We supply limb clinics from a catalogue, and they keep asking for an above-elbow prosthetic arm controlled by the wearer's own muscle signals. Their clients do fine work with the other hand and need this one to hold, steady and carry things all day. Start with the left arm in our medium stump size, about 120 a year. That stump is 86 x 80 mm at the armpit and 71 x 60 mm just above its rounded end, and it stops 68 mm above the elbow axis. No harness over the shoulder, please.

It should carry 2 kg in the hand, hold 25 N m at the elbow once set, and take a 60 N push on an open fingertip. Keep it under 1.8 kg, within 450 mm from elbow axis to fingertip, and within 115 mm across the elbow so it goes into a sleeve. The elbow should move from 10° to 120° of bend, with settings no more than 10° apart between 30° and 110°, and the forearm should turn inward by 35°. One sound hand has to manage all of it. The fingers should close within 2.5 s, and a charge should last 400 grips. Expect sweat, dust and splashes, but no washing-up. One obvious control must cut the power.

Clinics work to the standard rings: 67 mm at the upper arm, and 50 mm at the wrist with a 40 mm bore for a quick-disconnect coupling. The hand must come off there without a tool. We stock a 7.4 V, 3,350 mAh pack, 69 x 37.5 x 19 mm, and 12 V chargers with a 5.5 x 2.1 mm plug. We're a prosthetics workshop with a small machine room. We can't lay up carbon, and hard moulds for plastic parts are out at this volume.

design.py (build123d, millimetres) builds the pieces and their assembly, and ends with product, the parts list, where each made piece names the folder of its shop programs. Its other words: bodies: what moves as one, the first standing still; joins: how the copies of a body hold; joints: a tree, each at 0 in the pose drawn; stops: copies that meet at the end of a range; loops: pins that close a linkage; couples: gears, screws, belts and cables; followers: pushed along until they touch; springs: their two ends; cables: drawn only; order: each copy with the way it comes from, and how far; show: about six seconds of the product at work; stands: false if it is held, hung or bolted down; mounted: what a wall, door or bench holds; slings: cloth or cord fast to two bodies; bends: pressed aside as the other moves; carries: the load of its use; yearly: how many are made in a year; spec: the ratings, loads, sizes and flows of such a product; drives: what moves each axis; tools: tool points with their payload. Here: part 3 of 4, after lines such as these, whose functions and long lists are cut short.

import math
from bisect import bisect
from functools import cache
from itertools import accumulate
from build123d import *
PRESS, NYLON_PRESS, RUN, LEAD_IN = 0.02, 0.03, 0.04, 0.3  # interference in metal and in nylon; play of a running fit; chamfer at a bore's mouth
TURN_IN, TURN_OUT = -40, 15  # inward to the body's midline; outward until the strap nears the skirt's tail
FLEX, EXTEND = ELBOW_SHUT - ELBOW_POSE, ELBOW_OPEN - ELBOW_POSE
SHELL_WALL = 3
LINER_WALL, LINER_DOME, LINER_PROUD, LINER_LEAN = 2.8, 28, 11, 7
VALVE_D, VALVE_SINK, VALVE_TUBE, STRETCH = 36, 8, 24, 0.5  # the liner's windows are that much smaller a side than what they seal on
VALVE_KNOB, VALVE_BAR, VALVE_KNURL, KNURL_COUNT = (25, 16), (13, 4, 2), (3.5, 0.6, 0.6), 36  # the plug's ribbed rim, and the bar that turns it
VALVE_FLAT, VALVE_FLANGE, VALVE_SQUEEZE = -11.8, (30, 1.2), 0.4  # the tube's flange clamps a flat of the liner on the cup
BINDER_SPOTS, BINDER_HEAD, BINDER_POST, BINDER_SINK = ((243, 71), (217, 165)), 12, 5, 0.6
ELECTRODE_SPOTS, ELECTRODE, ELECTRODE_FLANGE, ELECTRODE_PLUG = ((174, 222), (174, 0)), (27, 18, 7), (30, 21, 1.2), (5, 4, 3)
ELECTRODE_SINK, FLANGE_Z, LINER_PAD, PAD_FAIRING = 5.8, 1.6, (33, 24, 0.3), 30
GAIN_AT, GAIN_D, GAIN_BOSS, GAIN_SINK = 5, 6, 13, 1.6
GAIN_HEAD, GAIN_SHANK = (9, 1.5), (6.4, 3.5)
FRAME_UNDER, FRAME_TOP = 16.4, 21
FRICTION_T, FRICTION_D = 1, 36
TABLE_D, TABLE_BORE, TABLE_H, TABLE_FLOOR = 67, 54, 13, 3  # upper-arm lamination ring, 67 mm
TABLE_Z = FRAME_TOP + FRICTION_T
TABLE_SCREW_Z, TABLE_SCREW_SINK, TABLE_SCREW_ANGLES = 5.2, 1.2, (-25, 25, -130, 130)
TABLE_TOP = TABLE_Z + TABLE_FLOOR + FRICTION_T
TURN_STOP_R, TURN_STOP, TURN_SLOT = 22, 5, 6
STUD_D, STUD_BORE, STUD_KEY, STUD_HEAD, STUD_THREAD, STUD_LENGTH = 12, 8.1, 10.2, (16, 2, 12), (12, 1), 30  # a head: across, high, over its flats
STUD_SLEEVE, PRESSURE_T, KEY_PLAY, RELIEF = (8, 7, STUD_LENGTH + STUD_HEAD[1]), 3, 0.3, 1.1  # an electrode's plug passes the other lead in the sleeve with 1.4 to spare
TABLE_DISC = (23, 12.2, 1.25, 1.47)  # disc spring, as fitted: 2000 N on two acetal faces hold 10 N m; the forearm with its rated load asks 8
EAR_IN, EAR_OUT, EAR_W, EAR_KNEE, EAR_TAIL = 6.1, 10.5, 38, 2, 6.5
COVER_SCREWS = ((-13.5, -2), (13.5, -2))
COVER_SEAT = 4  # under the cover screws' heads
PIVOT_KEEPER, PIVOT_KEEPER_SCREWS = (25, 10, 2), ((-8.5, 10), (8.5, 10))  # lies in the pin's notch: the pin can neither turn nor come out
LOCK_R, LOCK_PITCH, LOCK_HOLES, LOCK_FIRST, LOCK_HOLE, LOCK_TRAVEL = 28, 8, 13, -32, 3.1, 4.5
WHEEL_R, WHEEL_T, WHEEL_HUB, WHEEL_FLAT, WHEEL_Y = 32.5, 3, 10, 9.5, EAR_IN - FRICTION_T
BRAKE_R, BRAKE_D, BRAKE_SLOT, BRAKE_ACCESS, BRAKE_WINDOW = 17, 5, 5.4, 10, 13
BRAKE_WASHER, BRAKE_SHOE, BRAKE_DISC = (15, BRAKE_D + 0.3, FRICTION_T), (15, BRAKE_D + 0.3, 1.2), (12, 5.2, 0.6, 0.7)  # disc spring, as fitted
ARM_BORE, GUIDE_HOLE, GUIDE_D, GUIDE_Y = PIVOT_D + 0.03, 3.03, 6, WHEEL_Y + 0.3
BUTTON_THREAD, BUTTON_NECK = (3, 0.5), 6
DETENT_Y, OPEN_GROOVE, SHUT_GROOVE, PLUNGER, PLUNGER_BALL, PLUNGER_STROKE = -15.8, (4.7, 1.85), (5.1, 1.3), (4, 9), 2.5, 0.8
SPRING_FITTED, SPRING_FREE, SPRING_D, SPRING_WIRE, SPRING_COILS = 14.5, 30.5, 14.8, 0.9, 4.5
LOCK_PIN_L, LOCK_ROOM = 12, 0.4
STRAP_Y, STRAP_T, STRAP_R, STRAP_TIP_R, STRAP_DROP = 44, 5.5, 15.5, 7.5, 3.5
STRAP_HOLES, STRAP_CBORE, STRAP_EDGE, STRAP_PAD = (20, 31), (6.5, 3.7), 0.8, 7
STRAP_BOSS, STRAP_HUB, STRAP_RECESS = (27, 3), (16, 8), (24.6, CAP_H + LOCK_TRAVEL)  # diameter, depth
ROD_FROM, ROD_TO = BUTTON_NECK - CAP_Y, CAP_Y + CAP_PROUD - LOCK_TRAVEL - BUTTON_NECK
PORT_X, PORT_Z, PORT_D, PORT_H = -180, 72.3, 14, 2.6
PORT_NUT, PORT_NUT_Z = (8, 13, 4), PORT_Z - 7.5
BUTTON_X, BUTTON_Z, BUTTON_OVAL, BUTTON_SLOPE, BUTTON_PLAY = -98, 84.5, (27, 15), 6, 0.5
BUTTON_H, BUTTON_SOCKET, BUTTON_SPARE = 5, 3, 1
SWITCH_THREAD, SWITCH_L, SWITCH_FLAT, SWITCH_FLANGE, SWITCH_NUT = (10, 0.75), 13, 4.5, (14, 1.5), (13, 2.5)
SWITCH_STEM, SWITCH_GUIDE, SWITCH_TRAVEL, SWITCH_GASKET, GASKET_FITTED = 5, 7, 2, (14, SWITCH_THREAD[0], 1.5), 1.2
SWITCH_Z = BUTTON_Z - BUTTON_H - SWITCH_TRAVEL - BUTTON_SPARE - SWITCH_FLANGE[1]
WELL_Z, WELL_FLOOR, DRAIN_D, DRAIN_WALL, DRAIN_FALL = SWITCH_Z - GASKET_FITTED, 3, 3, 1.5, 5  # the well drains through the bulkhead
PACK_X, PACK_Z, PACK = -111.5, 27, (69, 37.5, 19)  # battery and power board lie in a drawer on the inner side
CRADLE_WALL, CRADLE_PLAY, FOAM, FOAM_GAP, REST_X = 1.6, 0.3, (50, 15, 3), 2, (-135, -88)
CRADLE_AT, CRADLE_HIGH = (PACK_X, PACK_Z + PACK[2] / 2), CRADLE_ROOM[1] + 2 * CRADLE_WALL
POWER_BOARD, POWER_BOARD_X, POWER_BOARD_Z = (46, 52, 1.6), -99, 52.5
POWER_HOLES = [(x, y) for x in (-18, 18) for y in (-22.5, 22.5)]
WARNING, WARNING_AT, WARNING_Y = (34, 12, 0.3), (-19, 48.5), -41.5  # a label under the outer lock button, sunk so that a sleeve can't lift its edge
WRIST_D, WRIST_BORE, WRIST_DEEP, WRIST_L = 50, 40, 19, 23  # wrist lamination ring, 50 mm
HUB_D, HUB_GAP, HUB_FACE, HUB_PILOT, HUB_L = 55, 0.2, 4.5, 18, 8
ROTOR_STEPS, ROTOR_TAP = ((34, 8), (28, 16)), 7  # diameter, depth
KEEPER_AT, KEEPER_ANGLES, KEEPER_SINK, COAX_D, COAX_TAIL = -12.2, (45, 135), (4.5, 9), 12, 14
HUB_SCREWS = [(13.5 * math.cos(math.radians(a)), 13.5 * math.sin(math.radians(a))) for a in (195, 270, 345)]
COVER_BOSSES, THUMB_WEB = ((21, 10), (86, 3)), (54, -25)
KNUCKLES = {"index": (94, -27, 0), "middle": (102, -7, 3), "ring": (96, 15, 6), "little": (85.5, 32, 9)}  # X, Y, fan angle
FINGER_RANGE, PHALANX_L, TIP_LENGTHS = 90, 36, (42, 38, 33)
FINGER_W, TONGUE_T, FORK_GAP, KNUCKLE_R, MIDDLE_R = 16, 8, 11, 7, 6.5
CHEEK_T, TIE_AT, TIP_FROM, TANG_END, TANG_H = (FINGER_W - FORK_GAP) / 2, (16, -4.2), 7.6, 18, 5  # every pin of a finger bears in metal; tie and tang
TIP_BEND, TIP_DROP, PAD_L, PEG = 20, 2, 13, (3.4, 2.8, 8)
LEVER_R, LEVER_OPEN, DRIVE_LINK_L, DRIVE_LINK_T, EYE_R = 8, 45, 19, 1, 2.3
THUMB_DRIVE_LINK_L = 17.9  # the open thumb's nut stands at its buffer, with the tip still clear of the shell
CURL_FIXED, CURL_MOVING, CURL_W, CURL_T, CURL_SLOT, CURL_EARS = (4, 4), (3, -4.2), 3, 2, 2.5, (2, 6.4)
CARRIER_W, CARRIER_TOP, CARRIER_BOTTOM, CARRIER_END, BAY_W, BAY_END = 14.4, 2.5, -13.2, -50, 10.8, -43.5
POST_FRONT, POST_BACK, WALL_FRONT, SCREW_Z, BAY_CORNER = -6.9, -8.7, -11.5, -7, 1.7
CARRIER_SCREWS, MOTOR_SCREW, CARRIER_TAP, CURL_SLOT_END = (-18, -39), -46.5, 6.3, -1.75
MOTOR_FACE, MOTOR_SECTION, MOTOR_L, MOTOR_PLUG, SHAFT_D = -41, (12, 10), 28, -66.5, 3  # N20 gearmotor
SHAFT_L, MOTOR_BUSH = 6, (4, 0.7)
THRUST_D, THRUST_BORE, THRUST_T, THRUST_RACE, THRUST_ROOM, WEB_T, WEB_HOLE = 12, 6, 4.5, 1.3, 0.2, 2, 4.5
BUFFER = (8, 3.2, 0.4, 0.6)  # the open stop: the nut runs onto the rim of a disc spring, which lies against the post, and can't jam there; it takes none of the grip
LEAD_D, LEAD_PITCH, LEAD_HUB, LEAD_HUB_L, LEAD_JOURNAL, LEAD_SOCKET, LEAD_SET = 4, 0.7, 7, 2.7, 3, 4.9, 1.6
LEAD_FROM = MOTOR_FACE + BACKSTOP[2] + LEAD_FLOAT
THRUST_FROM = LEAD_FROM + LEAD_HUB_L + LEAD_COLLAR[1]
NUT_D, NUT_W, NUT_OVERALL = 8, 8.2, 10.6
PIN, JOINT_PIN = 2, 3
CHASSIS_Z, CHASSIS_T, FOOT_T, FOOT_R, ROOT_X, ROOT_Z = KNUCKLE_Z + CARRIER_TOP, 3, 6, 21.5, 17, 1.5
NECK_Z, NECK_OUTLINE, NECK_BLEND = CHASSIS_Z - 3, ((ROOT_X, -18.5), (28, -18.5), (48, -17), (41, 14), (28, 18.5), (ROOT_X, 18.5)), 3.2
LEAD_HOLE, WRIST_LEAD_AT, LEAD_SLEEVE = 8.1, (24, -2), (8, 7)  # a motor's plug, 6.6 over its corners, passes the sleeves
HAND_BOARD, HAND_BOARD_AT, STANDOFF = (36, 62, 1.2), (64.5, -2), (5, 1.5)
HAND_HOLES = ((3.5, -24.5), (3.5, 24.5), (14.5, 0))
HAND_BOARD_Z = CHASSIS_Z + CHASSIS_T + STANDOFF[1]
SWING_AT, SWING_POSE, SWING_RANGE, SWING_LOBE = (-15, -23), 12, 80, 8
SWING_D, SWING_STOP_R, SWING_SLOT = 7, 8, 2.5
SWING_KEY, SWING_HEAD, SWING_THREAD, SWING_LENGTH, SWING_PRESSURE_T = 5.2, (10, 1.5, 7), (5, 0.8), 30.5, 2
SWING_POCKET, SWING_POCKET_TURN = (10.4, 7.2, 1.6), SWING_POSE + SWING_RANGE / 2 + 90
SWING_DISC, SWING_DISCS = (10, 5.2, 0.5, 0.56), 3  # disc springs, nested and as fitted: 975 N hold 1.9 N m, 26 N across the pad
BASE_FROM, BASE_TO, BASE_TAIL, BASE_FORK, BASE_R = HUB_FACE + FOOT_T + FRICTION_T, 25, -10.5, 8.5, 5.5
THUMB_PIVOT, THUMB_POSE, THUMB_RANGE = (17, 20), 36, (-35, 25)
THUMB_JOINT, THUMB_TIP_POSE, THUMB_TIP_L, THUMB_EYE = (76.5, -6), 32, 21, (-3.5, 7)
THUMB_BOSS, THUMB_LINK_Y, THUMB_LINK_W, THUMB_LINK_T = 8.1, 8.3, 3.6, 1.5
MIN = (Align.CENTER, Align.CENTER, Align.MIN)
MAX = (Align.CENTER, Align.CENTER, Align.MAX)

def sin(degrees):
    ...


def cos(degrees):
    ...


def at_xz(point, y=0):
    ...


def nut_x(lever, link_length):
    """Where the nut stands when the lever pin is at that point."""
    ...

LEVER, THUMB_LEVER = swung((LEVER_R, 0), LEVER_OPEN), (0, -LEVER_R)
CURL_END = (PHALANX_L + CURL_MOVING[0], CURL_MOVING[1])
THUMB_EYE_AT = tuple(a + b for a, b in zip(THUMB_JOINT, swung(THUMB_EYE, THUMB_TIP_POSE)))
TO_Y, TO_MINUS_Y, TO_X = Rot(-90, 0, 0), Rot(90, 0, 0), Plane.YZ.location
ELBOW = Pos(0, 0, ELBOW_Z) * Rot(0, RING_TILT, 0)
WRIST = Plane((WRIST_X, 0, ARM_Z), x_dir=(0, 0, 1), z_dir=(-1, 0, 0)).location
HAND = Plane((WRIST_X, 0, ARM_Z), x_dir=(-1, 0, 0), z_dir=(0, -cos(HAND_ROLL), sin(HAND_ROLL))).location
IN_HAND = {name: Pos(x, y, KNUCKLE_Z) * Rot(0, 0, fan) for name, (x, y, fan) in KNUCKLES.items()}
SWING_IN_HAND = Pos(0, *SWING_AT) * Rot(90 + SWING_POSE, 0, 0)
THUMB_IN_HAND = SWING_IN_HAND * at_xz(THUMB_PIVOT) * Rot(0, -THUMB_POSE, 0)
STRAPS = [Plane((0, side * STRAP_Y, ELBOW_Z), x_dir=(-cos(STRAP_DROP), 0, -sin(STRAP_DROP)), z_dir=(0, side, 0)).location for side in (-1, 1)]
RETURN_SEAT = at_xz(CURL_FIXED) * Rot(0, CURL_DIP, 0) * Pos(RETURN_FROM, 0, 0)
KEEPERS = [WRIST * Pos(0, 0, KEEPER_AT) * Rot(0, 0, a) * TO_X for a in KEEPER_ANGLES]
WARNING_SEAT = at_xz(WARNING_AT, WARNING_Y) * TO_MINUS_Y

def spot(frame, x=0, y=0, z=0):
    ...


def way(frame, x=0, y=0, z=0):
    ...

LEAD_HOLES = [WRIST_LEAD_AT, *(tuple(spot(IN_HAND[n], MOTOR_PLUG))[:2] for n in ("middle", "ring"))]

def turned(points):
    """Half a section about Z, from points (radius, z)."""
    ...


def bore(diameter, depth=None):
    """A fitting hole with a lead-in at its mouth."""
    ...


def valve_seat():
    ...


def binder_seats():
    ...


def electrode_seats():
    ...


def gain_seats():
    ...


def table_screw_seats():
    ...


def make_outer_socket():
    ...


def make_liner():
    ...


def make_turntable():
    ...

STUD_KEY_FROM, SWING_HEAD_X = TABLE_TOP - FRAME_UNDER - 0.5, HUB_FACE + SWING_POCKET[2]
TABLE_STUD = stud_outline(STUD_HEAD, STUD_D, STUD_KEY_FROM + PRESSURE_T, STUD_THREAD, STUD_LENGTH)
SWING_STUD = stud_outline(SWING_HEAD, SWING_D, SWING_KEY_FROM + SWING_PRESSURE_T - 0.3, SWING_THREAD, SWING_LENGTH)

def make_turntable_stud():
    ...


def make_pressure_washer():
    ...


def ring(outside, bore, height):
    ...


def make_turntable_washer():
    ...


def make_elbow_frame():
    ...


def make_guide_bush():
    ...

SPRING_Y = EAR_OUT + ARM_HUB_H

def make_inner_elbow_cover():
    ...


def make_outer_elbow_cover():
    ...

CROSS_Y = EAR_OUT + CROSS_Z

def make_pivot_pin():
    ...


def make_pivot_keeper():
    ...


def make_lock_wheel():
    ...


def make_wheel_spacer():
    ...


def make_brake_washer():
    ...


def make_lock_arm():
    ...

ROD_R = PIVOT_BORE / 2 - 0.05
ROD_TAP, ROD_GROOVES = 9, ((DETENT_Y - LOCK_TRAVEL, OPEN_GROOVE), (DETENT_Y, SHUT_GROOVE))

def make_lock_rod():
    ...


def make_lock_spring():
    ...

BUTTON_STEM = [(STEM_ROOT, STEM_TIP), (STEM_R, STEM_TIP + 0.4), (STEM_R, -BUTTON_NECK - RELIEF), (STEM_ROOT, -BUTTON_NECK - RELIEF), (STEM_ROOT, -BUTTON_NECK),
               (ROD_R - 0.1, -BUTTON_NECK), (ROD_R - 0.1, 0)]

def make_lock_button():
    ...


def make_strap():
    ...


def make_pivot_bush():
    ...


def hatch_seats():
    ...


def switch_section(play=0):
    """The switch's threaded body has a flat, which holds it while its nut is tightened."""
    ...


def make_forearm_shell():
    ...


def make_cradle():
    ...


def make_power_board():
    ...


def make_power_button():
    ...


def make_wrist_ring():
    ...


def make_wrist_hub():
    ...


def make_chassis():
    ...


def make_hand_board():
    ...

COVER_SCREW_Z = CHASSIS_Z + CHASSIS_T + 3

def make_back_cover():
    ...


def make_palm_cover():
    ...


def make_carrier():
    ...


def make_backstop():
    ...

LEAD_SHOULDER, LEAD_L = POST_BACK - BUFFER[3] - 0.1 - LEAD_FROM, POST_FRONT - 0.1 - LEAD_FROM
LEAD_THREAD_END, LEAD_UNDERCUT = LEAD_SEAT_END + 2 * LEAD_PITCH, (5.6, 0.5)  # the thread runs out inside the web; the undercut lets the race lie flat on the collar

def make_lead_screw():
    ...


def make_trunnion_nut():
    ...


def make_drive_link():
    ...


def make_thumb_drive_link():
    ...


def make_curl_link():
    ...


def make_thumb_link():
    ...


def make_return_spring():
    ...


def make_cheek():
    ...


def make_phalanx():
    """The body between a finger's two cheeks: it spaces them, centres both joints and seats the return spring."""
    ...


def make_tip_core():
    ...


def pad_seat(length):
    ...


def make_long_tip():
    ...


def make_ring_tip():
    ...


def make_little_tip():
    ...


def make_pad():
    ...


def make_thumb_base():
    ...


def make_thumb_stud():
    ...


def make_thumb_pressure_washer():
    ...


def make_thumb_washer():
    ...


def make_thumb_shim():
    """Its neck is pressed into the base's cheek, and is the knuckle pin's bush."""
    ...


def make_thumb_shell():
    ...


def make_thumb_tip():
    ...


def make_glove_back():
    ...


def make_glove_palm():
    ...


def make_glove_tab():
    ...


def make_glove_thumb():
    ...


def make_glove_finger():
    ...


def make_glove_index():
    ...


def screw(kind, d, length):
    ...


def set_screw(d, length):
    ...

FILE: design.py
def tapping_screw(length):
    with BuildPart() as part:
        revolve(turned([(0, -length), (0.2, -length), (1.1, 1.76 - length), (1.1, 0), (2.1, 0), (2.1, 1.06), (1.4, 1.83), (0, 1.83)]), Axis.Z)
    return part.part


def dowel(d, length):
    with BuildPart() as part:
        Cylinder(d / 2, length, align=MIN)
        chamfer(part.edges().filter_by(GeomType.CIRCLE), d / 10)
    return part.part


def hex_nut(d, flats, high, overall=0):
    with BuildPart() as part:
        with BuildSketch():
            RegularPolygon(flats / 2, 6, major_radius=False)
        extrude(amount=high)
        if overall:  # the nylon insert's collar
            Cylinder(0.46 * flats, overall, align=MIN)
        Hole(d / 2)
    return part.part


def disc_spring(outside, hole, thick, high):
    with BuildPart() as part:
        revolve(turned([(outside / 2, 0), (outside / 2, thick), (hole / 2, high), (hole / 2, high - thick)]), Axis.Z)
    return part.part


def make_foam():
    with BuildPart() as part:
        Box(*FOAM, align=MAX)
    return part.part


def make_warning_label():
    with BuildPart() as part:
        with BuildSketch():
            RectangleRounded(*WARNING[:2], 1.5)
        extrude(amount=WARNING[2])
    return part.part


def make_insert():
    with BuildPart() as part:
        Cylinder(2, 4, align=MAX)
        Hole(1.5)
    return part.part


PLUNGER_TIP = ROD_R + 0.3
BALL_SUNK = (PLUNGER_BALL - math.sqrt(PLUNGER_BALL ** 2 - SHUT_GROOVE[1] ** 2)) / 2


def make_plunger_body():
    with BuildPart() as part:
        with Locations((0, 0, PLUNGER_TIP)):
            Cylinder(PLUNGER[0] / 2, PLUNGER[1], align=MIN)
            Cylinder(PLUNGER_BALL / 2 + 0.03, PLUNGER_BALL + 0.2, align=MIN, mode=Mode.SUBTRACT)
        with BuildSketch(Plane.XY.offset(PLUNGER_TIP + PLUNGER[1])):
            RegularPolygon(1, 6, major_radius=False)
        extrude(amount=-2, mode=Mode.SUBTRACT)
    return part.part


def make_plunger_ball():
    with BuildPart() as part:
        with Locations((0, 0, ROD_R + PLUNGER_BALL / 2 - BALL_SUNK)):
            Sphere(PLUNGER_BALL / 2)
    return part.part


def make_coupling_insert():
    with BuildPart() as part:
        Cylinder((WRIST_BORE - RUN) / 2, WRIST_DEEP, align=MAX)
        chamfer(part.edges().filter_by(GeomType.CIRCLE).sort_by(Axis.Z)[0], 0.6)
        Hole(ROTOR_STEPS[0][0] / 2, ROTOR_STEPS[0][1])
        Hole(ROTOR_STEPS[1][0] / 2)
        with Locations(*[Pos(0, 0, KEEPER_AT) * Rot(0, 0, a) * TO_X for a in KEEPER_ANGLES]):
            Cylinder(2, WRIST_BORE, align=MIN, mode=Mode.SUBTRACT)
    return part.part


def make_coupling_rotor():
    with BuildPart() as part:
        with Locations((0, 0, HUB_GAP)):
            for diameter, depth in ROTOR_STEPS:
                Cylinder((diameter - RUN) / 2, depth + HUB_GAP - 0.05, align=MAX)
            bore(HUB_PILOT)
            with Locations(*HUB_SCREWS):
                Hole(1.5, ROTOR_TAP)
    return part.part


VALVE_GRIP, VALVE_THREAD_L = VALVE_FLAT - LINER_WALL + VALVE_SQUEEZE, 8


def make_valve_seat():
    """The ring nut that draws the tube's flange onto the liner."""
    with BuildPart() as part:
        revolve(turned([(VALVE_TUBE / 2, 0), (VALVE_D / 2, 0), (VALVE_D / 2, 13), (14.5, 13), (14, VALVE_THREAD_L), (VALVE_TUBE / 2, VALVE_THREAD_L)]), Axis.Z)
        fillet(part.edges().filter_by(GeomType.CIRCLE).group_by(Axis.Z)[-1], 1.5)
    return part.part


def make_valve_tube():
    rim, back = VALVE_FLANGE[0] / 2, VALVE_GRIP - VALVE_FLANGE[1]
    with BuildPart() as part:
        revolve(turned([(9, back), (rim - 2, back), (rim, VALVE_GRIP - 0.3), (rim, VALVE_GRIP), (VALVE_TUBE / 2, VALVE_GRIP), (VALVE_TUBE / 2, VALVE_THREAD_L), (9, VALVE_THREAD_L)]), Axis.Z)
    return part.part


def make_valve_plug():
    rim, top = VALVE_KNOB[0] / 2, VALVE_KNOB[1]
    with BuildPart() as part:
        revolve(turned([(0, VALVE_GRIP), (9, VALVE_GRIP), (9, VALVE_THREAD_L), (11.8, VALVE_THREAD_L), (11.8, 9), (rim, 9), (rim, top), (9, top), (8.5, 14.5), (7, 14.5), (7, 16.5), (0, 16.5)]), Axis.Z)
        fillet(part.edges().filter_by(GeomType.CIRCLE).filter_by(lambda e: e.center().Z > 15), 1.2)
        with BuildSketch(Plane.XY.offset(top - 0.5)):
            SlotOverall(*VALVE_BAR[:2])
        extrude(amount=VALVE_BAR[2] + 0.5)
        with Locations((0, 0, top)), PolarLocations(rim - VALVE_KNURL[0] / 2, KNURL_COUNT):
            Box(*VALVE_KNURL, rotation=(45, 0, 0), mode=Mode.SUBTRACT)
    return part.part


BINDER_GRIP = SHELL_WALL + LINER_WALL - BINDER_SINK - 0.5  # squeezes the liner by 18%, which seals its hole


def make_binding_screw():
    with BuildPart() as part:
        revolve(turned([(0, -4.4), (2, -4.4), (2, 0), (BINDER_HEAD / 2, 0), (BINDER_HEAD / 2, 0.8), (5, 1.3), (3.6, 1), (2.8, 2), (1.5, 2.4), (0, 2.4)]), Axis.Z)
        with BuildSketch(Plane.XY.offset(2.4)):
            RegularPolygon(1, 6, major_radius=False)
        extrude(amount=-1.5, mode=Mode.SUBTRACT)
    return part.part


def make_binding_post():
    with BuildPart() as part:
        revolve(turned([(0, -BINDER_GRIP - 1.2), (4, -BINDER_GRIP - 1.2), (5, -BINDER_GRIP), (BINDER_POST / 2, -BINDER_GRIP), (BINDER_POST / 2, -0.1),
                        (2, -0.1), (2, -5.1), (0, -5.1)]), Axis.Z)
    return part.part


def make_electrode():
    with BuildPart() as part:
        with BuildSketch():
            RectangleRounded(*ELECTRODE[:2], 4)
        extrude(amount=ELECTRODE[2])
        with BuildSketch(Plane.XY.offset(FLANGE_Z)):
            RectangleRounded(*ELECTRODE_FLANGE[:2], 5.5)
        extrude(amount=ELECTRODE_FLANGE[2])
        with Locations((-8.5, 0), (0, 0), (8.5, 0)):  # skin contacts
            Box(4.5, 12, 0.6, align=MAX)
        with Locations((GAIN_AT, 0, ELECTRODE[2])):  # gain adjuster
            Cylinder(GAIN_D / 2, 0.4, align=MIN)
        with Locations((-6, 0, ELECTRODE[2])):  # keyed socket, with the lead's plug in it
            Box(*ELECTRODE_PLUG, align=MIN)
    return part.part


def make_gain_plug():
    with BuildPart() as part:
        Cylinder(GAIN_HEAD[0] / 2, GAIN_HEAD[1], align=MIN)
        Cylinder(GAIN_SHANK[0] / 2, GAIN_SHANK[1], align=MAX)
        fillet(part.edges().sort_by(Axis.Z)[-1], 0.8)
        chamfer(part.edges().sort_by(Axis.Z)[0], 0.5)
    return part.part


def make_battery():
    with BuildPart() as part:
        with BuildSketch(Plane.YZ):
            with Locations((0, PACK[2] / 2)):
                RectangleRounded(*PACK[1:], 8)
        extrude(amount=PACK[0] / 2, both=True)
    return part.part


def make_switch_body():
    with BuildPart() as part:
        extrude(switch_section(), SWITCH_L, dir=(0, 0, -1))
        Cylinder(SWITCH_FLANGE[0] / 2, SWITCH_FLANGE[1], align=MIN)
        with Locations((0, 0, SWITCH_FLANGE[1])):
            Hole(SWITCH_STEM / 2 + 0.03, SWITCH_GUIDE + SWITCH_TRAVEL)
    return part.part


def make_switch_stem():
    with BuildPart() as part:
        with Locations((0, 0, SWITCH_FLANGE[1] - SWITCH_GUIDE)):
            Cylinder(SWITCH_STEM / 2, SWITCH_GUIDE + SWITCH_TRAVEL + BUTTON_SPARE + BUTTON_SOCKET, align=MIN)
    return part.part


def make_charging_socket():
    with BuildPart() as part:
        revolve(turned([(0, -12), (3.2, -12), (3.2, -8), (4, -8), (4, 0), (PORT_D / 2, 0), (PORT_D / 2, PORT_H - 0.6), (PORT_D / 2 - 0.6, PORT_H),
                        (2.8, PORT_H), (2.8, -6.5), (1, -6.5), (1, 1), (0, 1)]), Axis.Z)
    return part.part


def make_coaxial_plug():
    with BuildPart() as part:
        revolve(turned([(0, -COAX_TAIL), (5, -COAX_TAIL), (5, -11), (COAX_D / 2, -11), (COAX_D / 2, 0), (8, 0), (8, 2), (3, 2), (3, 12), (2, 12), (2, 18), (0, 18)]), Axis.Z)
    return part.part


def make_coaxial_socket():
    with BuildPart() as part:
        revolve(turned([(3.02, 6), (7.5, 6), (7.5, 11), (COAX_D / 2 - 0.03, 11), (COAX_D / 2 - 0.03, 22), (0, 22), (0, 18.5), (2.02, 18.5), (2.02, 12.5), (3.02, 12.5)]), Axis.Z)
        with Locations((0, 0, 22)):  # keyed socket, with the plug of the hand's lead in it, which passes the chassis' sleeves
            Box(6.4, 2.4, 1.4, align=MIN)
    return part.part


def make_motor():
    with BuildPart() as part:
        with Locations((0, 0, -9)):
            Cylinder(MOTOR_SECTION[0] / 2, 15, align=MAX)
        Box(*MOTOR_SECTION, 2 * MOTOR_L, mode=Mode.INTERSECT)
        Box(*MOTOR_SECTION, 9, align=MAX)
        Cylinder(MOTOR_BUSH[0] / 2, MOTOR_BUSH[1], align=MIN)
        with Locations((0, 0, -MOTOR_L)):  # Hall sensor
            Box(*MOTOR_SECTION, 4, align=MIN)
        with Locations((0, MOTOR_SECTION[1] / 2, MOTOR_PLUG - MOTOR_FACE)):
            Box(6, 2, 2.8)
        Cylinder(1.52, 8, mode=Mode.SUBTRACT)
    return part.part


def make_motor_shaft():
    with BuildPart() as part:
        with Locations((0, 0, -3.9)):
            Cylinder(1.495, SHAFT_L + 3.9, align=MIN)
        with Locations((0, -1.5, 2)):
            Box(4, 1, 6, align=MIN, mode=Mode.SUBTRACT)
    return part.part


def make_thrust_cage():
    return ring(THRUST_D, THRUST_BORE + 0.2, THRUST_T - THRUST_RACE)


def make_thrust_race():
    return ring(THRUST_D, THRUST_BORE, THRUST_RACE)


# ================================================================ assembly
FINGERS = [HAND * f for f in IN_HAND.values()]
SWING, THUMB = HAND * SWING_IN_HAND, HAND * THUMB_IN_HAND
THUMB_TIP = THUMB * at_xz(THUMB_JOINT) * Rot(0, THUMB_TIP_POSE, 0)
TIPS = [f * Pos(PHALANX_L, 0, 0) for f in FINGERS]
DIGITS = [*KNUCKLES, "thumb"]
MODULES = [*FINGERS, THUMB * Rot(0, 0, 180)]
LEVERS = [LEVER] * 4 + [THUMB_LEVER]
NUTS = [(nut_x(LEVER, DRIVE_LINK_L), SCREW_Z)] * 4 + [(nut_x(THUMB_LEVER, THUMB_DRIVE_LINK_L), SCREW_Z)]

HAND_PCB = HAND * Pos(*HAND_BOARD_AT, HAND_BOARD_Z)
POWER_PCB = Pos(POWER_BOARD_X, 0, POWER_BOARD_Z)
COAX = WRIST * Pos(0, 0, -WRIST_DEEP)
SWING_KEYED = HAND * Pos(0, *SWING_AT) * TO_X * Rot(0, 0, SWING_POCKET_TURN)
SWING_TOP = BASE_TO + FRICTION_T + SWING_PRESSURE_T
SWING_STACK = [SWING_TOP + k * SWING_DISC[2] for k in range(SWING_DISCS)]
BRAKE, SHOE_Y = ELBOW * Pos(0, 0, -BRAKE_R) * TO_Y, WHEEL_Y - WHEEL_T - FRICTION_T - BRAKE_SHOE[2]
DETENT, FLIP = ELBOW * Pos(0, DETENT_Y, 0) * Rot(180, 0, 0), Rot(180, 0, 0)
LINK_YS = (-NUT_W / 2 - 0.1, NUT_W / 2 + 0.1 + DRIVE_LINK_T)


def on_screw(x):
    return Pos(x, 0, SCREW_Z) * TO_X


def flat_link(a, b, y):
    """Lays a link from point a to point b, with its thickness running from y toward -Y."""
    return at_xz(a, y) * TO_MINUS_Y * Rot(0, 0, math.degrees(math.atan2(b[1] - a[1], b[0] - a[0])))


def across(point, length):
    return at_xz(point, -length / 2) * TO_Y


if __name__ == "__main__":
    carrier, motor, motor_shaft, lead_screw, nut = make_carrier(), make_motor(), make_motor_shaft(), make_lead_screw(), make_trunnion_nut()
    drive_link, curl_link, phalanx, long_tip, pad = make_drive_link(), make_curl_link(), make_phalanx(), make_long_tip(), make_pad()
    cage, race, insert, strap, bush, sleeve = make_thrust_cage(), make_thrust_race(), make_insert(), make_strap(), make_pivot_bush(), make_glove_finger()
    cheek, tip_core = make_cheek(), make_tip_core()
    assembly = Compound(children=[
        Pos() * make_outer_socket(),  # Outer socket-1
        Pos() * make_liner(),  # Liner-1
        valve_seat() * make_valve_seat(),  # Valve seat-1
        valve_seat() * make_valve_tube(),  # Valve tube-1
        valve_seat() * make_valve_plug(),  # Valve plug-1
        *[s * make_binding_screw() for s in binder_seats()],  # Binding screw
        *[s * make_binding_post() for s in binder_seats()],  # Binding post
        *[s * make_electrode() for s in electrode_seats()],  # Electrode
        *[s * make_gain_plug() for s in gain_seats()],  # Gain plug
        ELBOW * Pos(0, 0, TABLE_Z) * make_turntable(),  # Turntable-1
        *[s * screw("flat", 4, 25) for s in table_screw_seats()[:2]],  # Long socket screw
        *[s * screw("flat", 4, 12) for s in table_screw_seats()[2:]],  # Socket screw
        *[ELBOW * Pos(0, 0, z) * make_turntable_washer() for z in (FRAME_TOP, TABLE_Z + TABLE_FLOOR)],  # Turntable washer
        ELBOW * Pos(0, 0, FRAME_UNDER) * make_turntable_stud(),  # Turntable stud-1
        ELBOW * Pos(0, 0, FRAME_UNDER - STUD_HEAD[1]) * ring(*STUD_SLEEVE),  # Stud sleeve-1
        ELBOW * Pos(0, 0, TABLE_TOP) * make_pressure_washer(),  # Pressure washer-1
        ELBOW * Pos(0, 0, TABLE_TOP + PRESSURE_T) * disc_spring(*TABLE_DISC),  # Turntable spring-1
        ELBOW * Pos(0, 0, TABLE_TOP + PRESSURE_T + TABLE_DISC[3]) * hex_nut(STUD_THREAD[0], 18, 10.8, 14.4),  # Turntable nut-1
        ELBOW * Pos(TURN_STOP_R, 0, FRAME_UNDER) * dowel(TURN_STOP, 10),  # Turn stop-1
        ELBOW * make_elbow_frame(),  # Elbow frame-1
        ELBOW * Pos(0, GUIDE_Y, -LOCK_R) * TO_Y * make_guide_bush(),  # Guide bush-1
        ELBOW * make_outer_elbow_cover(),  # Outer elbow cover-1
        ELBOW * make_inner_elbow_cover(),  # Inner elbow cover-1
        *[ELBOW * at_xz(p) * side * Pos(0, 0, EAR_OUT + COVER_SEAT) * screw("cap", 3, 8) for side in (TO_MINUS_Y, TO_Y) for p in COVER_SCREWS],  # Elbow cover screw
        ELBOW * TO_Y * make_pivot_pin(),  # Pivot pin-1
        ELBOW * Pos(0, -EAR_OUT, 0) * TO_MINUS_Y * make_pivot_keeper(),  # Pivot keeper-1
        *[ELBOW * at_xz(p, -EAR_OUT - PIVOT_KEEPER[2]) * TO_MINUS_Y * screw("button", 3, 6) for p in PIVOT_KEEPER_SCREWS],  # Keeper screw
        ELBOW * Pos(0, WHEEL_Y, 0) * TO_MINUS_Y * make_lock_wheel(),  # Lock wheel-1
        *[BRAKE * Pos(0, 0, y) * make_brake_washer() for y in (WHEEL_Y, SHOE_Y + BRAKE_SHOE[2])],  # Brake washer
        BRAKE * Pos(0, 0, SHOE_Y) * ring(*BRAKE_SHOE),  # Brake shoe-1
        BRAKE * Pos(0, 0, SHOE_Y) * FLIP * screw("button", BRAKE_D, 20),  # Brake screw-1
        BRAKE * Pos(0, 0, EAR_OUT) * disc_spring(*BRAKE_DISC),  # Brake spring-1
        BRAKE * Pos(0, 0, EAR_OUT + BRAKE_DISC[3]) * hex_nut(BRAKE_D, 8, 4.7, 6.2),  # Brake nut-1
        ELBOW * Pos(0, 0.15 - EAR_IN, 0) * TO_Y * make_wheel_spacer(),  # Wheel spacer-1
        ELBOW * Pos(0, EAR_OUT, 0) * TO_Y * make_lock_arm(),  # Lock arm-1
        ELBOW * Pos(0, WHEEL_Y - WHEEL_T, -LOCK_R) * TO_Y * dowel(JOINT_PIN, LOCK_PIN_L),  # Lock pin-1
        ELBOW * TO_Y * make_lock_rod(),  # Lock rod-1
        ELBOW * Pos(-8, CROSS_Y, 0) * TO_X * dowel(PIN, 16),  # Cross pin-1
        DETENT * make_plunger_body(),  # Plunger body-1
        DETENT * make_plunger_ball(),  # Plunger ball-1
        ELBOW * Pos(0, SPRING_Y, 0) * TO_Y * make_lock_spring(),  # Lock spring-1
        *[ELBOW * side * Pos(0, 0, end + BUTTON_NECK) * make_lock_button() for side, end in ((TO_MINUS_Y, -ROD_FROM), (TO_Y, ROD_TO))],  # Lock button
        *[s * strap for s in STRAPS],  # Strap
        *[s * Pos(0, 0, -STRAP_HUB[1]) * bush for s in STRAPS],  # Pivot bush
        *[s * Pos(x, 0, STRAP_T - STRAP_CBORE[1]) * screw("button", 3, 6) for s in STRAPS for x in STRAP_HOLES],  # Strap screw
        *[s * Pos(x, 0, 0) * insert for s in STRAPS for x in STRAP_HOLES],  # Insert
        Pos() * make_forearm_shell(),  # Forearm shell-1
        Pos() * make_cradle(),  # Cradle-1
        WARNING_SEAT * make_warning_label(),  # Warning label-1
        *[s * insert for s in hatch_seats()],  # Insert
        *[s * Pos(0, 0, 2) * screw("button", 3, 6) for s in hatch_seats()],  # Cradle screw
        at_xz(CRADLE_AT, PACK[1] / 2 + FOAM_GAP) * TO_Y * make_foam(),  # Battery pad-1
        Pos(PACK_X, 0, PACK_Z) * make_battery(),  # Battery-1
        POWER_PCB * make_power_board(),  # Power board-1
        *[POWER_PCB * Pos(x, y, POWER_BOARD[2]) * tapping_screw(6.5) for x, y in POWER_HOLES],  # Power board screw
        Pos(BUTTON_X, 0, SWITCH_Z) * make_switch_body(),  # Power switch-1
        Pos(BUTTON_X, 0, SWITCH_Z) * make_switch_stem(),  # Switch stem-1
        Pos(BUTTON_X, 0, BUTTON_Z) * make_power_button(),  # Power button-1
        Pos(BUTTON_X, 0, WELL_Z) * ring(*SWITCH_GASKET),  # Switch gasket-1
        Pos(BUTTON_X, 0, WELL_Z - WELL_FLOOR - SWITCH_NUT[1]) * hex_nut(SWITCH_THREAD[0], *SWITCH_NUT),  # Switch nut-1
        Pos(PORT_X, 0, PORT_Z) * make_charging_socket(),  # Charging socket-1
        Pos(PORT_X, 0, PORT_NUT_Z) * hex_nut(*PORT_NUT),  # Charging nut-1
        WRIST * make_wrist_ring(),  # Wrist ring-1
        *[k * Pos(0, 0, WRIST_D / 2) * screw("flat", 4, 10) for k in KEEPERS],  # Wrist screw
        COAX * make_coaxial_plug(),  # Coaxial plug-1
        WRIST * Pos(0, 0, -WRIST_L - 6) * hex_nut(COAX_D, 18, 6),  # Plug nut-1
        HAND * TO_X * Pos(0, 0, -WRIST_DEEP) * make_coaxial_socket(),  # Coaxial socket-1
        HAND * TO_X * make_wrist_hub(),  # Wrist hub-1
        WRIST * make_coupling_insert(),  # Coupling insert-1
        HAND * TO_X * make_coupling_rotor(),  # Coupling rotor-1
        HAND * make_chassis(),  # Chassis-1
        *[HAND * Pos(HUB_FACE + FOOT_T, y, z) * TO_X * screw("flat", 3, 16) for y, z in HUB_SCREWS],  # Chassis screw
        HAND * Pos(HUB_FACE, 0, 0) * TO_X * ring(*LEAD_SLEEVE, ROOT_X - HUB_FACE),  # Foot sleeve-1
        *[HAND * Pos(x, y, NECK_Z) * ring(*LEAD_SLEEVE, CHASSIS_Z + CHASSIS_T + 0.5 - NECK_Z) for x, y in LEAD_HOLES],  # Lead sleeve
        HAND_PCB * make_hand_board(),  # Hand board-1
        *[HAND_PCB * Pos(x, y, HAND_BOARD[2]) * screw("cap", 2, 5) for x, y in HAND_HOLES],  # Hand board screw
        HAND * make_back_cover(),  # Back cover-1
        HAND * make_palm_cover(),  # Palm cover-1
        *[HAND * Pos(x, y, COVER_SCREW_Z) * tapping_screw(16) for x, y in COVER_BOSSES],  # Hand cover screw
        *[m * carrier for m in MODULES],  # Carrier
        *[m * Pos(x, 0, CARRIER_TOP + CHASSIS_T) * screw("flat", 2.5, 8) for m in MODULES for x in CARRIER_SCREWS],  # Carrier screw
        *[f * on_screw(MOTOR_FACE) * motor for f in FINGERS],  # Motor
        *[f * on_screw(MOTOR_FACE) * motor_shaft for f in FINGERS],  # Motor shaft
        MODULES[4] * on_screw(MOTOR_FACE) * motor,  # Thumb motor-1
        MODULES[4] * on_screw(MOTOR_FACE) * motor_shaft,  # Thumb motor shaft-1
        *[m * on_screw(MOTOR_FACE) * make_backstop() for m in MODULES],  # Backstop
        *[m * Pos(MOTOR_SCREW, 0, SCREW_Z + MOTOR_SECTION[1] / 2 + 4) * set_screw(3, 4) for m in MODULES],  # Motor screw
        *[m * on_screw(LEAD_FROM) * lead_screw for m in MODULES],  # Lead screw
        *[m * on_screw(LEAD_FROM + LEAD_SET) * TO_MINUS_Y * Pos(0, 0, LEAD_HUB / 2) * set_screw(2, 2.5) for m in MODULES],  # Hub screw
        *[m * on_screw(THRUST_FROM) * race for m in MODULES],  # Thrust race
        *[m * on_screw(THRUST_FROM + THRUST_RACE) * cage for m in MODULES],  # Thrust cage
        *[m * on_screw(POST_BACK - BUFFER[3]) * disc_spring(*BUFFER) for m in MODULES],  # Buffer spring
        *[m * at_xz(n) * TO_Y * nut for m, n in zip(MODULES, NUTS)],  # Trunnion nut
        *[f * flat_link(NUTS[0], LEVER, y) * drive_link for f in FINGERS for y in LINK_YS],  # Drive link
        *[MODULES[4] * flat_link(NUTS[4], THUMB_LEVER, y) * make_thumb_drive_link() for y in LINK_YS],  # Thumb drive link
        *[m * across((0, 0), FINGER_W) * dowel(JOINT_PIN, FINGER_W) for m in MODULES],  # Knuckle pin
        *[t * across((0, 0), FINGER_W) * dowel(JOINT_PIN, FINGER_W) for t in TIPS],  # Middle pin
        THUMB_TIP * across((0, 0), FINGER_W) * dowel(JOINT_PIN, FINGER_W),  # Thumb middle pin-1
        *[f * across(LEVER, FINGER_W) * dowel(PIN, FINGER_W) for f in FINGERS],  # Lever pin
        *[f * across(TIE_AT, FINGER_W) * dowel(PIN, FINGER_W) for f in FINGERS],  # Tie pin
        *[f * across(p, TONGUE_T) * dowel(PIN, TONGUE_T) for f in FINGERS for p in (CURL_FIXED, CURL_END)],  # Link pin
        *[f * flat_link(CURL_FIXED, CURL_END, CURL_T / 2) * curl_link for f in FINGERS],  # Curl link
        *[f * RETURN_SEAT * TO_X * make_return_spring() for f in FINGERS],  # Return spring
        *[f * phalanx for f in FINGERS],  # Phalanx
        *[f * Pos(0, side * (FORK_GAP + CHEEK_T) / 2, 0) * cheek for f in FINGERS for side in (-1, 1)],  # Cheek
        *[t * tip_core for t in TIPS],  # Tip core
        *[t * long_tip for t in TIPS[:2]],  # Long tip
        TIPS[2] * make_ring_tip(),  # Ring tip-1
        TIPS[3] * make_little_tip(),  # Little tip-1
        *[t * pad_seat(length) * pad for t, length in zip(TIPS, (TIP_LENGTHS[0], *TIP_LENGTHS))],  # Pad
        THUMB_TIP * Pos(THUMB_TIP_L - PAD_L, 0, 0) * pad,  # Pad-5
        SWING_KEYED * Pos(0, 0, SWING_HEAD_X) * make_thumb_stud(),  # Thumb stud-1
        *[SWING * Pos(x, 0, 0) * TO_X * make_thumb_washer() for x in (BASE_FROM - FRICTION_T, BASE_TO)],  # Thumb washer
        SWING_KEYED * Pos(0, 0, BASE_TO + FRICTION_T) * make_thumb_pressure_washer(),  # Thumb pressure washer-1
        *[SWING_KEYED * Pos(0, 0, x) * disc_spring(*SWING_DISC) for x in SWING_STACK],  # Thumb spring
        SWING_KEYED * Pos(0, 0, SWING_STACK[-1] + SWING_DISC[3]) * hex_nut(5, 8, 4.7, 6.2),  # Thumb nut-1
        SWING * make_thumb_base(),  # Thumb base-1
        SWING * Pos(BASE_FROM - 4, 0, -SWING_STOP_R) * TO_X * dowel(PIN, 10),  # Swing stop-1
        *[THUMB * side * Pos(0, 0, FORK_GAP / 2) * make_thumb_shim() for side in (TO_MINUS_Y, TO_Y)],  # Thumb shim
        THUMB * make_thumb_shell(),  # Thumb shell-1
        THUMB_TIP * make_thumb_tip(),  # Thumb tip-1
        THUMB * flat_link(THUMB_LEVER, THUMB_EYE_AT, THUMB_LINK_Y + THUMB_LINK_T) * make_thumb_link(),  # Thumb link-1
        THUMB * across(THUMB_LEVER, FINGER_W) * dowel(PIN, 18),  # Thumb lever pin-1
        THUMB * across(THUMB_EYE_AT, TONGUE_T) * dowel(PIN, 14),  # Thumb eye pin-1
        HAND * make_glove_back(),  # Glove back-1
        HAND * make_glove_palm(),  # Glove palm-1
        HAND * make_glove_tab(),  # Glove tab-1
        HAND * make_glove_thumb(),  # Glove thumb-1
        FINGERS[0] * make_glove_index(),  # Glove index-1
        *[f * sleeve for f in FINGERS[1:]],  # Glove finger
    ])


# ================================================================ product
def xyz(vector):
    return [*vector]


def copies(name, *numbers):
    return [f"{name}-{k}" for k in numbers]


def ones(*names):
    return [f"{name}-1" for name in names]


def made(name, material, finish, **more):
    return {name: {"folder": name.lower().replace(" ", "_"), "material": material, "finish": finish, **more}}


def bought(name, what, finish=None, **more):
    return {name: {"bought": what, **({"finish": finish} if finish else {}), **more}}


def pin(name, kind, d, length):
    """A pin of hardened stainless steel; it is greased where a link turns on it."""
    return bought(name, f"{kind} {d}x{length}", "steel", material="stainless steel 420", grams=round(0.0061 * d * d * length, 2))


def thread(male, d, pitch, start, end):
    return {"male": male, "d": d, "pitch": pitch, "from": xyz(start), "to": xyz(end)}


def along_z(male, d, pitch, start, end):
    return thread(male, d, pitch, (0, 0, start), (0, 0, end))


def joint(name, kind, on, moves, frame, axis, **more):
    return {"name": name, "type": kind, "on": on, "moves": moves, "at": xyz(frame.position), "axis": xyz(way(frame, *axis)), **more}


def pinned(a, b, frame):
    return {"between": [a, b], "at": xyz(frame.position), "axis": xyz(way(frame, y=1))}


def put(names, frame=None, direction=None, travel=30):
    return {"put": [names] if isinstance(names, str) else names, **({"from": xyz(way(frame, *direction)), "travel": travel} if direction else {})}


def from_inside(names, frame, depth):
    """Down into the socket, and out through its wall."""
    return {"put": names, "path": [xyz(way(frame, z=-depth)), [0, 0, 130]]}


def cable(d, finish, *points):
    return {"d": d, "finish": finish, "through": [[on, xyz(spot(frame, *p)), xyz(way(frame, *v).normalized())] for on, frame, p, v in points]}


X, Y, Z, BACK, LEFT, DOWN, WORLD = (1, 0, 0), (0, 1, 0), (0, 0, 1), (-1, 0, 0), (0, -1, 0), (0, 0, -1), Pos()
ALU, STAINLESS, SHEET, BRONZE, POM, RUBBER = "aluminium 6061-T6", "stainless steel 303", "stainless steel 304", "phosphor bronze", "acetal (POM)", "rubber NBR"
HARD_ALU, STEEL, SPRING_STRIP = "aluminium 7075-T6", "alloy steel 42CrMo4", "stainless spring steel 301"
CARBON, BLACK, ANODISED, NYLON, CLOTH_BLACK = "#19191b paint", "#1c1c1e paint", "black anodised", "#1e1e20 plastic", "#101016 fabric"
GLOVE = "fingerless sports glove, size M, left"
GEARMOTOR, THUMB_GEARMOTOR = (f"N20 gear motor 6 V 1.5 A, {gear}, closed gearbox, 6 mm shaft, with Hall sensor" for gear in ("75:1, 430 rpm", "100:1, 330 rpm"))
MOTORS = [*([f"Motor-{k}", f"Motor shaft-{k}"] for k in range(1, 5)), ones("Thumb motor", "Thumb motor shaft")]
HARD_PIN = "hardened dowel pin ISO 8734"
SWITCH, VALVE, THRUST = "sealed latching push switch for a 10 mm panel hole, IP67, 30 V 0.3 A, with potted leads", "suction socket valve 24 mm, flanged, M24 x 1.5", "thrust ball bearing F6-12M"
COUPLING, BALL_PLUNGER = "quick-disconnect wrist coupling 40 mm, with ball race and ratchet brake 3 N m", "spring ball plunger M4 x 9, 8.5 to 14 N"
TIP_COPIES = ["Long tip-1", "Long tip-2", "Ring tip-1", "Little tip-1", "Thumb tip-1"]
SLEEVES = ["Glove index-1", *copies("Glove finger", 1, 2, 3)]
GLOVE_PANELS = [*ones("Glove back", "Glove palm", "Glove tab", "Glove thumb"), *SLEEVES]

pieces = {
    **made("Outer socket", "PA12", CARBON), **made("Liner", "silicone", "#e4ddd5 plastic"), **made("Forearm shell", "PA12", CARBON),
    **made("Turntable", ALU, ANODISED, threads=[thread(False, 4, 0.7, *[(r * cos(a), r * sin(a), TABLE_SCREW_Z) for r in (TABLE_D / 2, TABLE_BORE / 2)]) for a in TABLE_SCREW_ANGLES]),
    **made("Turntable stud", STEEL, "nickel", threads=[along_z(True, *STUD_THREAD, STUD_LENGTH, TABLE_STUD[-3][1])]),
    **made("Turntable washer", POM, "white plastic"), **made("Pressure washer", SHEET, "stainless steel"),
    **made("Elbow frame", HARD_ALU, "aluminium"), **made("Guide bush", STEEL, "nickel"),
    **made("Outer elbow cover", "PA12", NYLON), **made("Inner elbow cover", "PA12", NYLON),
    **made("Pivot pin", STAINLESS, "stainless steel"), **made("Pivot keeper", SHEET, "stainless steel"), **made("Brake washer", POM, "white plastic"),
    **made("Lock wheel", STEEL, "nickel"), **made("Wheel spacer", POM, "black plastic"),
    **made("Lock arm", ALU, "aluminium"), **made("Lock rod", STAINLESS, "stainless steel", threads=[along_z(False, *BUTTON_THREAD, end, end + inward * (ROD_TAP - 1.5)) for end, inward in ((ROD_FROM, 1), (ROD_TO, -1))]),
    **made("Lock spring", SHEET, "stainless steel"), **made("Return spring", SHEET, "stainless steel"),
    **made("Lock button", ALU, ANODISED, threads=[along_z(True, *BUTTON_THREAD, BUTTON_STEM[0][1], BUTTON_STEM[2][1])]),
    **made("Strap", ALU, ANODISED), **made("Pivot bush", BRONZE, "bronze"),
    **made("Cradle", "PA12", CARBON), **made("Power board", "FR4", "green"), **made("Power button", "PA12", "#a8322c plastic"),
    **made("Wrist ring", ALU, "aluminium", threads=[along_z(False, COAX_D, 1, -WRIST_DEEP, -WRIST_L)]), **made("Wrist hub", ALU, ANODISED),
    **made("Chassis", HARD_ALU, "aluminium"),
    **made("Hand board", "FR4", "green"), **made("Back cover", "PA12", "#6d6e72 plastic"), **made("Palm cover", "PA12", NYLON),
    **made("Carrier", HARD_ALU, ANODISED), **made("Backstop", SPRING_STRIP, "stainless steel"),
    **made("Lead screw", STAINLESS, "stainless steel", threads=[along_z(True, LEAD_D, LEAD_PITCH, LEAD_SHOULDER, LEAD_THREAD_END)]),
    **made("Trunnion nut", BRONZE, "bronze", threads=[thread(False, LEAD_D, LEAD_PITCH, (-NUT_D / 2, 0, 0), (NUT_D / 2, 0, 0))]),
    **made("Drive link", SPRING_STRIP, "stainless steel"), **made("Thumb drive link", SPRING_STRIP, "stainless steel"),
    **made("Curl link", SHEET, "stainless steel"), **made("Thumb link", SHEET, "stainless steel"), **made("Cheek", HARD_ALU, ANODISED), **made("Tip core", HARD_ALU, ANODISED),
    **made("Phalanx", "PA12", BLACK), **made("Long tip", "PA12", BLACK), **made("Ring tip", "PA12", BLACK), **made("Little tip", "PA12", BLACK),
    **made("Pad", RUBBER, "black rubber"), **made("Thumb base", ALU, ANODISED),
    **made("Thumb stud", STAINLESS, "stainless steel", threads=[along_z(True, *SWING_THREAD, SWING_LENGTH, SWING_STUD[-3][1])]), **made("Thumb pressure washer", SHEET, "stainless steel"),
    **made("Thumb washer", POM, "white plastic"), **made("Thumb shim", BRONZE, "bronze"), **made("Thumb shell", "PA12", NYLON), **made("Thumb tip", "PA12", BLACK),
    **bought("Valve tube", VALVE, "black plastic", material="ABS", grams=5, threads=[along_z(True, VALVE_TUBE, 1.5, VALVE_THREAD_L, -4)]),
    **bought("Valve plug", VALVE, "black plastic", material="ABS", grams=8),
    **bought("Valve seat", "valve ring nut M24 x 1.5", "black plastic", material="ABS", grams=6, threads=[along_z(False, VALVE_TUBE, 1.5, 0, VALVE_THREAD_L)]),
    **bought("Plunger body", BALL_PLUNGER, "stainless steel", grams=0.5, threads=[along_z(True, PLUNGER[0], 0.7, PLUNGER_TIP, PLUNGER_TIP + PLUNGER[1])]),
    **bought("Plunger ball", BALL_PLUNGER, "steel", grams=0.06),
    **bought("Coupling insert", COUPLING, "steel", grams=30, threads=[
        thread(False, 4, 0.7, *[(d / 2 * cos(a), d / 2 * sin(a), KEEPER_AT) for d in (WRIST_BORE, ROTOR_STEPS[1][0])]) for a in KEEPER_ANGLES]),
    **bought("Coupling rotor", COUPLING, "steel", grams=32, threads=[thread(False, 3, 0.5, (*p, HUB_GAP), (*p, HUB_GAP - ROTOR_TAP)) for p in HUB_SCREWS]),
    **bought("Binding screw", "binding screw M4, 12 mm head", "blackened steel", material=SHEET, grams=1.6, threads=[along_z(True, 4, 0.7, 0, -4.4)]),
    **bought("Binding post", "binding post M4 x 5", "stainless steel", material=SHEET, grams=1, threads=[along_z(False, 4, 0.7, -0.1, -5.1)]),
    **bought("Electrode", "myoelectric electrode 27 x 18, flanged, 7.4 V 0.01 W, IP67", "grey plastic", material="ABS", grams=4.5),
    **bought("Gain plug", "rubber blanking plug for a 6 mm hole", "black rubber", material="rubber EPDM", grams=0.2),
    **bought("Battery", "lithium-ion battery pack 2S 18650, 7.4 V 3350 mAh 6 A, with protection and thermistor", "blue plastic", grams=100),
    **bought("Power switch", SWITCH, "nickel", grams=4, threads=[along_z(True, *SWITCH_THREAD, 0, -SWITCH_L)]), **bought("Switch stem", SWITCH, "white plastic", grams=0.3),
    **bought("Switch gasket", "flat rubber gasket 14 x 10 x 1.5", "black rubber", material="rubber EPDM", grams=0.1),
    **bought("Switch nut", "panel nut M10 x 0.75, 13 across flats", "nickel", grams=1.4, threads=[along_z(False, *SWITCH_THREAD, 0, SWITCH_NUT[1])]),
    **bought("Charging socket", "charging socket 5.5 x 2.1, 12 V 2 A, M8 x 1", "black plastic", grams=3, threads=[along_z(True, 8, 1, 0, -8)]),
    **bought("Coaxial plug", "coaxial wrist plug, 4 poles, 12 V 6 A", "brass", grams=7, threads=[along_z(True, COAX_D, 1, 0, -11)]),
    **bought("Coaxial socket", "coaxial wrist socket, 4 poles, 12 V 6 A", "black plastic", grams=4),
    **bought("Motor", GEARMOTOR, "zinc steel", grams=10.5), **bought("Motor shaft", GEARMOTOR, "steel", grams=0.5),
    **bought("Thumb motor", THUMB_GEARMOTOR, "zinc steel", grams=10.5), **bought("Thumb motor shaft", THUMB_GEARMOTOR, "steel", grams=0.5),
    **bought("Battery pad", "self-adhesive foam pad 50 x 15 x 3", "black rubber", material="foam", grams=0.3),
    **bought("Warning label", "self-adhesive polyester label 34 x 12 x 0.3, printed: PUT LOAD DOWN BEFORE UNLOCKING", "white plastic", grams=0.2),
    **bought("Thrust race", THRUST, "steel", grams=0.8), **bought("Thrust cage", THRUST, "steel", grams=1.4),
    **bought("Stud sleeve", "nylon tube 8 x 7, long", "white plastic", material="PA6", grams=0.4), **bought("Foot sleeve", "nylon tube 8 x 7", "white plastic", material="PA6", grams=0.3),
    **bought("Lead sleeve", "nylon tube 8 x 7, short", "white plastic", material="PA6", grams=0.1),
    **bought("Insert", "INSERT M3x4"), **bought("Keeper screw", "ISO7380 M3x6"),
    **bought("Brake screw", "ISO7380 M5x20"), **bought("Brake nut", "ISO7040 M5"), **bought("Brake shoe", "large washer DIN 9021 5.3", "stainless steel", material=SHEET, grams=1.5),
    **bought("Brake spring", "disc spring DIN 2093 12 x 5.2 x 0.6", "blackened steel", material="spring steel", grams=0.4),
    **bought("Buffer spring", "disc spring DIN 2093 8 x 3.2 x 0.4", "blackened steel", material="spring steel", grams=0.1),
    **bought("Long socket screw", "ISO10642 M4x25", "stainless steel"), **bought("Socket screw", "ISO10642 M4x12", "stainless steel"),
    **bought("Strap screw", "ISO7380 M3x6", "stainless steel"), **bought("Elbow cover screw", "ISO4762 M3x8"), **bought("Cradle screw", "ISO7380 M3x6"),
    **bought("Chassis screw", "ISO10642 M3x16"), **bought("Carrier screw", "ISO10642 M2.5x8"), **bought("Hand board screw", "ISO4762 M2x5"),
    **bought("Wrist screw", "ISO10642 M4x10"), **bought("Motor screw", "ISO4026 M3x4"), **bought("Hub screw", "ISO4026 M2x2.5"),
    **bought("Power board screw", "TAPPING 2.2x6.5"), **bought("Hand cover screw", "TAPPING 2.2x16"),
    **bought("Turntable spring", "disc spring DIN 2093 23 x 12.2 x 1.25", "blackened steel", material="spring steel", grams=2.9), **bought("Turntable nut", "ISO10511 M12x1"),
    **bought("Thumb spring", "disc spring DIN 2093 10 x 5.2 x 0.5", "blackened steel", material="spring steel", grams=0.2), **bought("Thumb nut", "ISO7040 M5"),
    **bought("Charging nut", "ISO4035 M8x1"), **bought("Plug nut", "ISO4035 M12x1"), **bought("Cross pin", "ISO2338 2x16"),
    **pin("Turn stop", HARD_PIN, TURN_STOP, 10), **pin("Lock pin", HARD_PIN, JOINT_PIN, LOCK_PIN_L), **pin("Swing stop", HARD_PIN, PIN, 10),
    **pin("Knuckle pin", HARD_PIN, JOINT_PIN, FINGER_W), **pin("Link pin", HARD_PIN, PIN, TONGUE_T), **pin("Thumb lever pin", HARD_PIN, PIN, 18),
    **pin("Middle pin", HARD_PIN, JOINT_PIN, FINGER_W), **pin("Lever pin", HARD_PIN, PIN, FINGER_W), **pin("Tie pin", HARD_PIN, PIN, FINGER_W),
    # the grooves by which these two grip in nylon are not drawn
    **pin("Thumb middle pin", "centre-grooved pin ISO 8743", JOINT_PIN, FINGER_W), **pin("Thumb eye pin", "grooved pin ISO 8745", PIN, 14),
    **{k: v for name, grams in (("back", 5), ("palm", 5), ("tab", 2), ("thumb", 4), ("index", 1), ("finger", 1))
       for k, v in bought(f"Glove {name}", GLOVE, CLOTH_BLACK, material="fabric", grams=grams).items()},
}

THUMB_SPRINGS = copies("Thumb spring", *range(1, SWING_DISCS + 1))

bodies = {
    "socket": ones("Outer socket", "Liner", "Turntable"),
    "elbow": [*ones("Elbow frame", "Outer elbow cover", "Inner elbow cover", "Pivot pin", "Pivot keeper", "Wheel spacer", "Guide bush", "Lock spring", "Plunger body", "Turntable stud", "Stud sleeve",
                    "Pressure washer", "Turntable spring", "Turntable nut", "Turn stop", "Brake shoe", "Brake screw", "Brake spring", "Brake nut"),
              *[c for n in ("Turntable washer", "Keeper screw", "Brake washer") for c in copies(n, 1, 2)], *copies("Elbow cover screw", 1, 2, 3, 4)],
    "lock": [*ones("Lock arm", "Lock pin", "Lock rod", "Cross pin"), *copies("Lock button", 1, 2)],
    "detent": ["Plunger ball-1"],
    "forearm": [*ones("Forearm shell", "Lock wheel", "Cradle", "Battery", "Battery pad", "Power board", "Power switch", "Switch gasket", "Switch nut", "Charging socket", "Charging nut",
                      "Wrist ring", "Coupling insert", "Coaxial plug", "Plug nut", "Warning label"),
                *[c for n in ("Strap", "Pivot bush", "Cradle screw", "Wrist screw") for c in copies(n, 1, 2)],
                *copies("Strap screw", 1, 2, 3, 4), *copies("Power board screw", 1, 2, 3, 4), *copies("Insert", *range(1, 7))],
    "button": ones("Power button", "Switch stem"),
    "palm": [*ones("Coupling rotor", "Wrist hub", "Coaxial socket", "Chassis", "Foot sleeve", "Hand board", "Back cover", "Palm cover", "Glove back", "Glove palm", "Glove tab",
                   "Thumb stud", "Thumb pressure washer", "Thumb nut"), *THUMB_SPRINGS,
             *[c for n in ("Hand cover screw", "Thumb washer") for c in copies(n, 1, 2)], *[c for n in ("Chassis screw", "Hand board screw", "Lead sleeve") for c in copies(n, 1, 2, 3)]],
    "thumb base": [*ones("Thumb base", "Swing stop", "Thumb lever pin"), *copies("Thumb shim", 1, 2)],
    "thumb": [*ones("Thumb shell", "Glove thumb"), "Knuckle pin-5"],
    "thumb link": ["Thumb link-1"],
    "thumb tip": [*ones("Thumb tip", "Thumb middle pin", "Thumb eye pin"), "Pad-5"],
}
# Every screw, plain nut, button and plunger in a metal thread is set with removable thread-locker
joins = [*[[a, b, "press"] for a, b in (ones("Turn stop", "Elbow frame"), ones("Guide bush", "Elbow frame"), ones("Lock pin", "Lock arm"), ones("Cross pin", "Lock rod"),
                                        ones("Cross pin", "Lock arm"), ones("Swing stop", "Thumb base"), ones("Thumb lever pin", "Thumb base"),
                                        ones("Thumb middle pin", "Thumb tip"), ones("Thumb eye pin", "Thumb tip"),
                                        *([f"Pivot bush-{k}", f"Strap-{k}"] for k in (1, 2)), *([f"Thumb shim-{k}", "Thumb base-1"] for k in (1, 2)))],
         *[[i, "Forearm shell-1", "press"] for i in copies("Insert", *range(1, 7))],  # knurled, and melted in
         *[[a, b, "glue"] for a, b in (ones("Wrist ring", "Forearm shell"), ones("Coaxial socket", "Wrist hub"), ones("Battery pad", "Cradle"), ones("Warning label", "Forearm shell"), ones("Power button", "Switch stem"),
                                       ones("Stud sleeve", "Turntable stud"), *([s, "Chassis-1"] for s in ("Foot sleeve-1", *copies("Lead sleeve", 1, 2, 3))))],
         *[[c, "Liner-1", "snap"] for c in copies("Electrode", 1, 2)],  # the silicone's lip is stretched over the flange
         *[[c, "Outer socket-1", "press"] for c in copies("Gain plug", 1, 2)]]
joints = [
    joint("upper arm turn", "hinge", "socket", "elbow", ELBOW * Pos(0, 0, TABLE_Z), Z, range=[TURN_IN, TURN_OUT], holds_by=["Turntable washer-2", "Turntable-1"]),
    joint("elbow lock", "slide", "elbow", "lock", ELBOW, Y, range=[0, LOCK_TRAVEL]),
    joint("detent", "slide", "elbow", "detent", DETENT * Pos(0, 0, PLUNGER_TIP), DOWN, range=[out + ROD_R - PLUNGER_TIP - BALL_SUNK for out in (0, PLUNGER_STROKE)]),
    joint("elbow", "hinge", "elbow", "forearm", ELBOW, Y, range=[EXTEND, FLEX], after={"elbow lock": LOCK_TRAVEL}, holds_by=["Lock pin-1", "Lock wheel-1"]),
    joint("power", "slide", "forearm", "button", Pos(BUTTON_X, 0, SWITCH_Z), DOWN, range=[0, SWITCH_TRAVEL]),
    joint("wrist", "hinge", "forearm", "palm", HAND, X, holds_by=["Coupling insert-1", "Coupling rotor-1"]),
    joint("thumb swing", "hinge", "palm", "thumb base", SWING * Pos(BASE_TO, 0, 0), X, range=[0, SWING_RANGE], holds_by=["Thumb washer-2", "Thumb base-1"]),
    joint("thumb", "hinge", "thumb base", "thumb", THUMB, Y, range=list(THUMB_RANGE)),
    joint("thumb tip", "hinge", "thumb", "thumb tip", THUMB_TIP, Y),
    joint("thumb link", "hinge", "thumb base", "thumb link", THUMB * at_xz(THUMB_LEVER, THUMB_LINK_Y + THUMB_LINK_T / 2), Y),
]
loops = [pinned("thumb link", "thumb tip", THUMB * at_xz(THUMB_EYE_AT, THUMB_LINK_Y + THUMB_LINK_T / 2))]
springs = [{"copy": "Lock spring-1", "from": ["lock", xyz(spot(ELBOW, y=SPRING_Y))], "to": ["elbow", xyz(spot(ELBOW, y=SPRING_Y + SPRING_FITTED))]}]
couples, drives, drive_groups = [], [], []
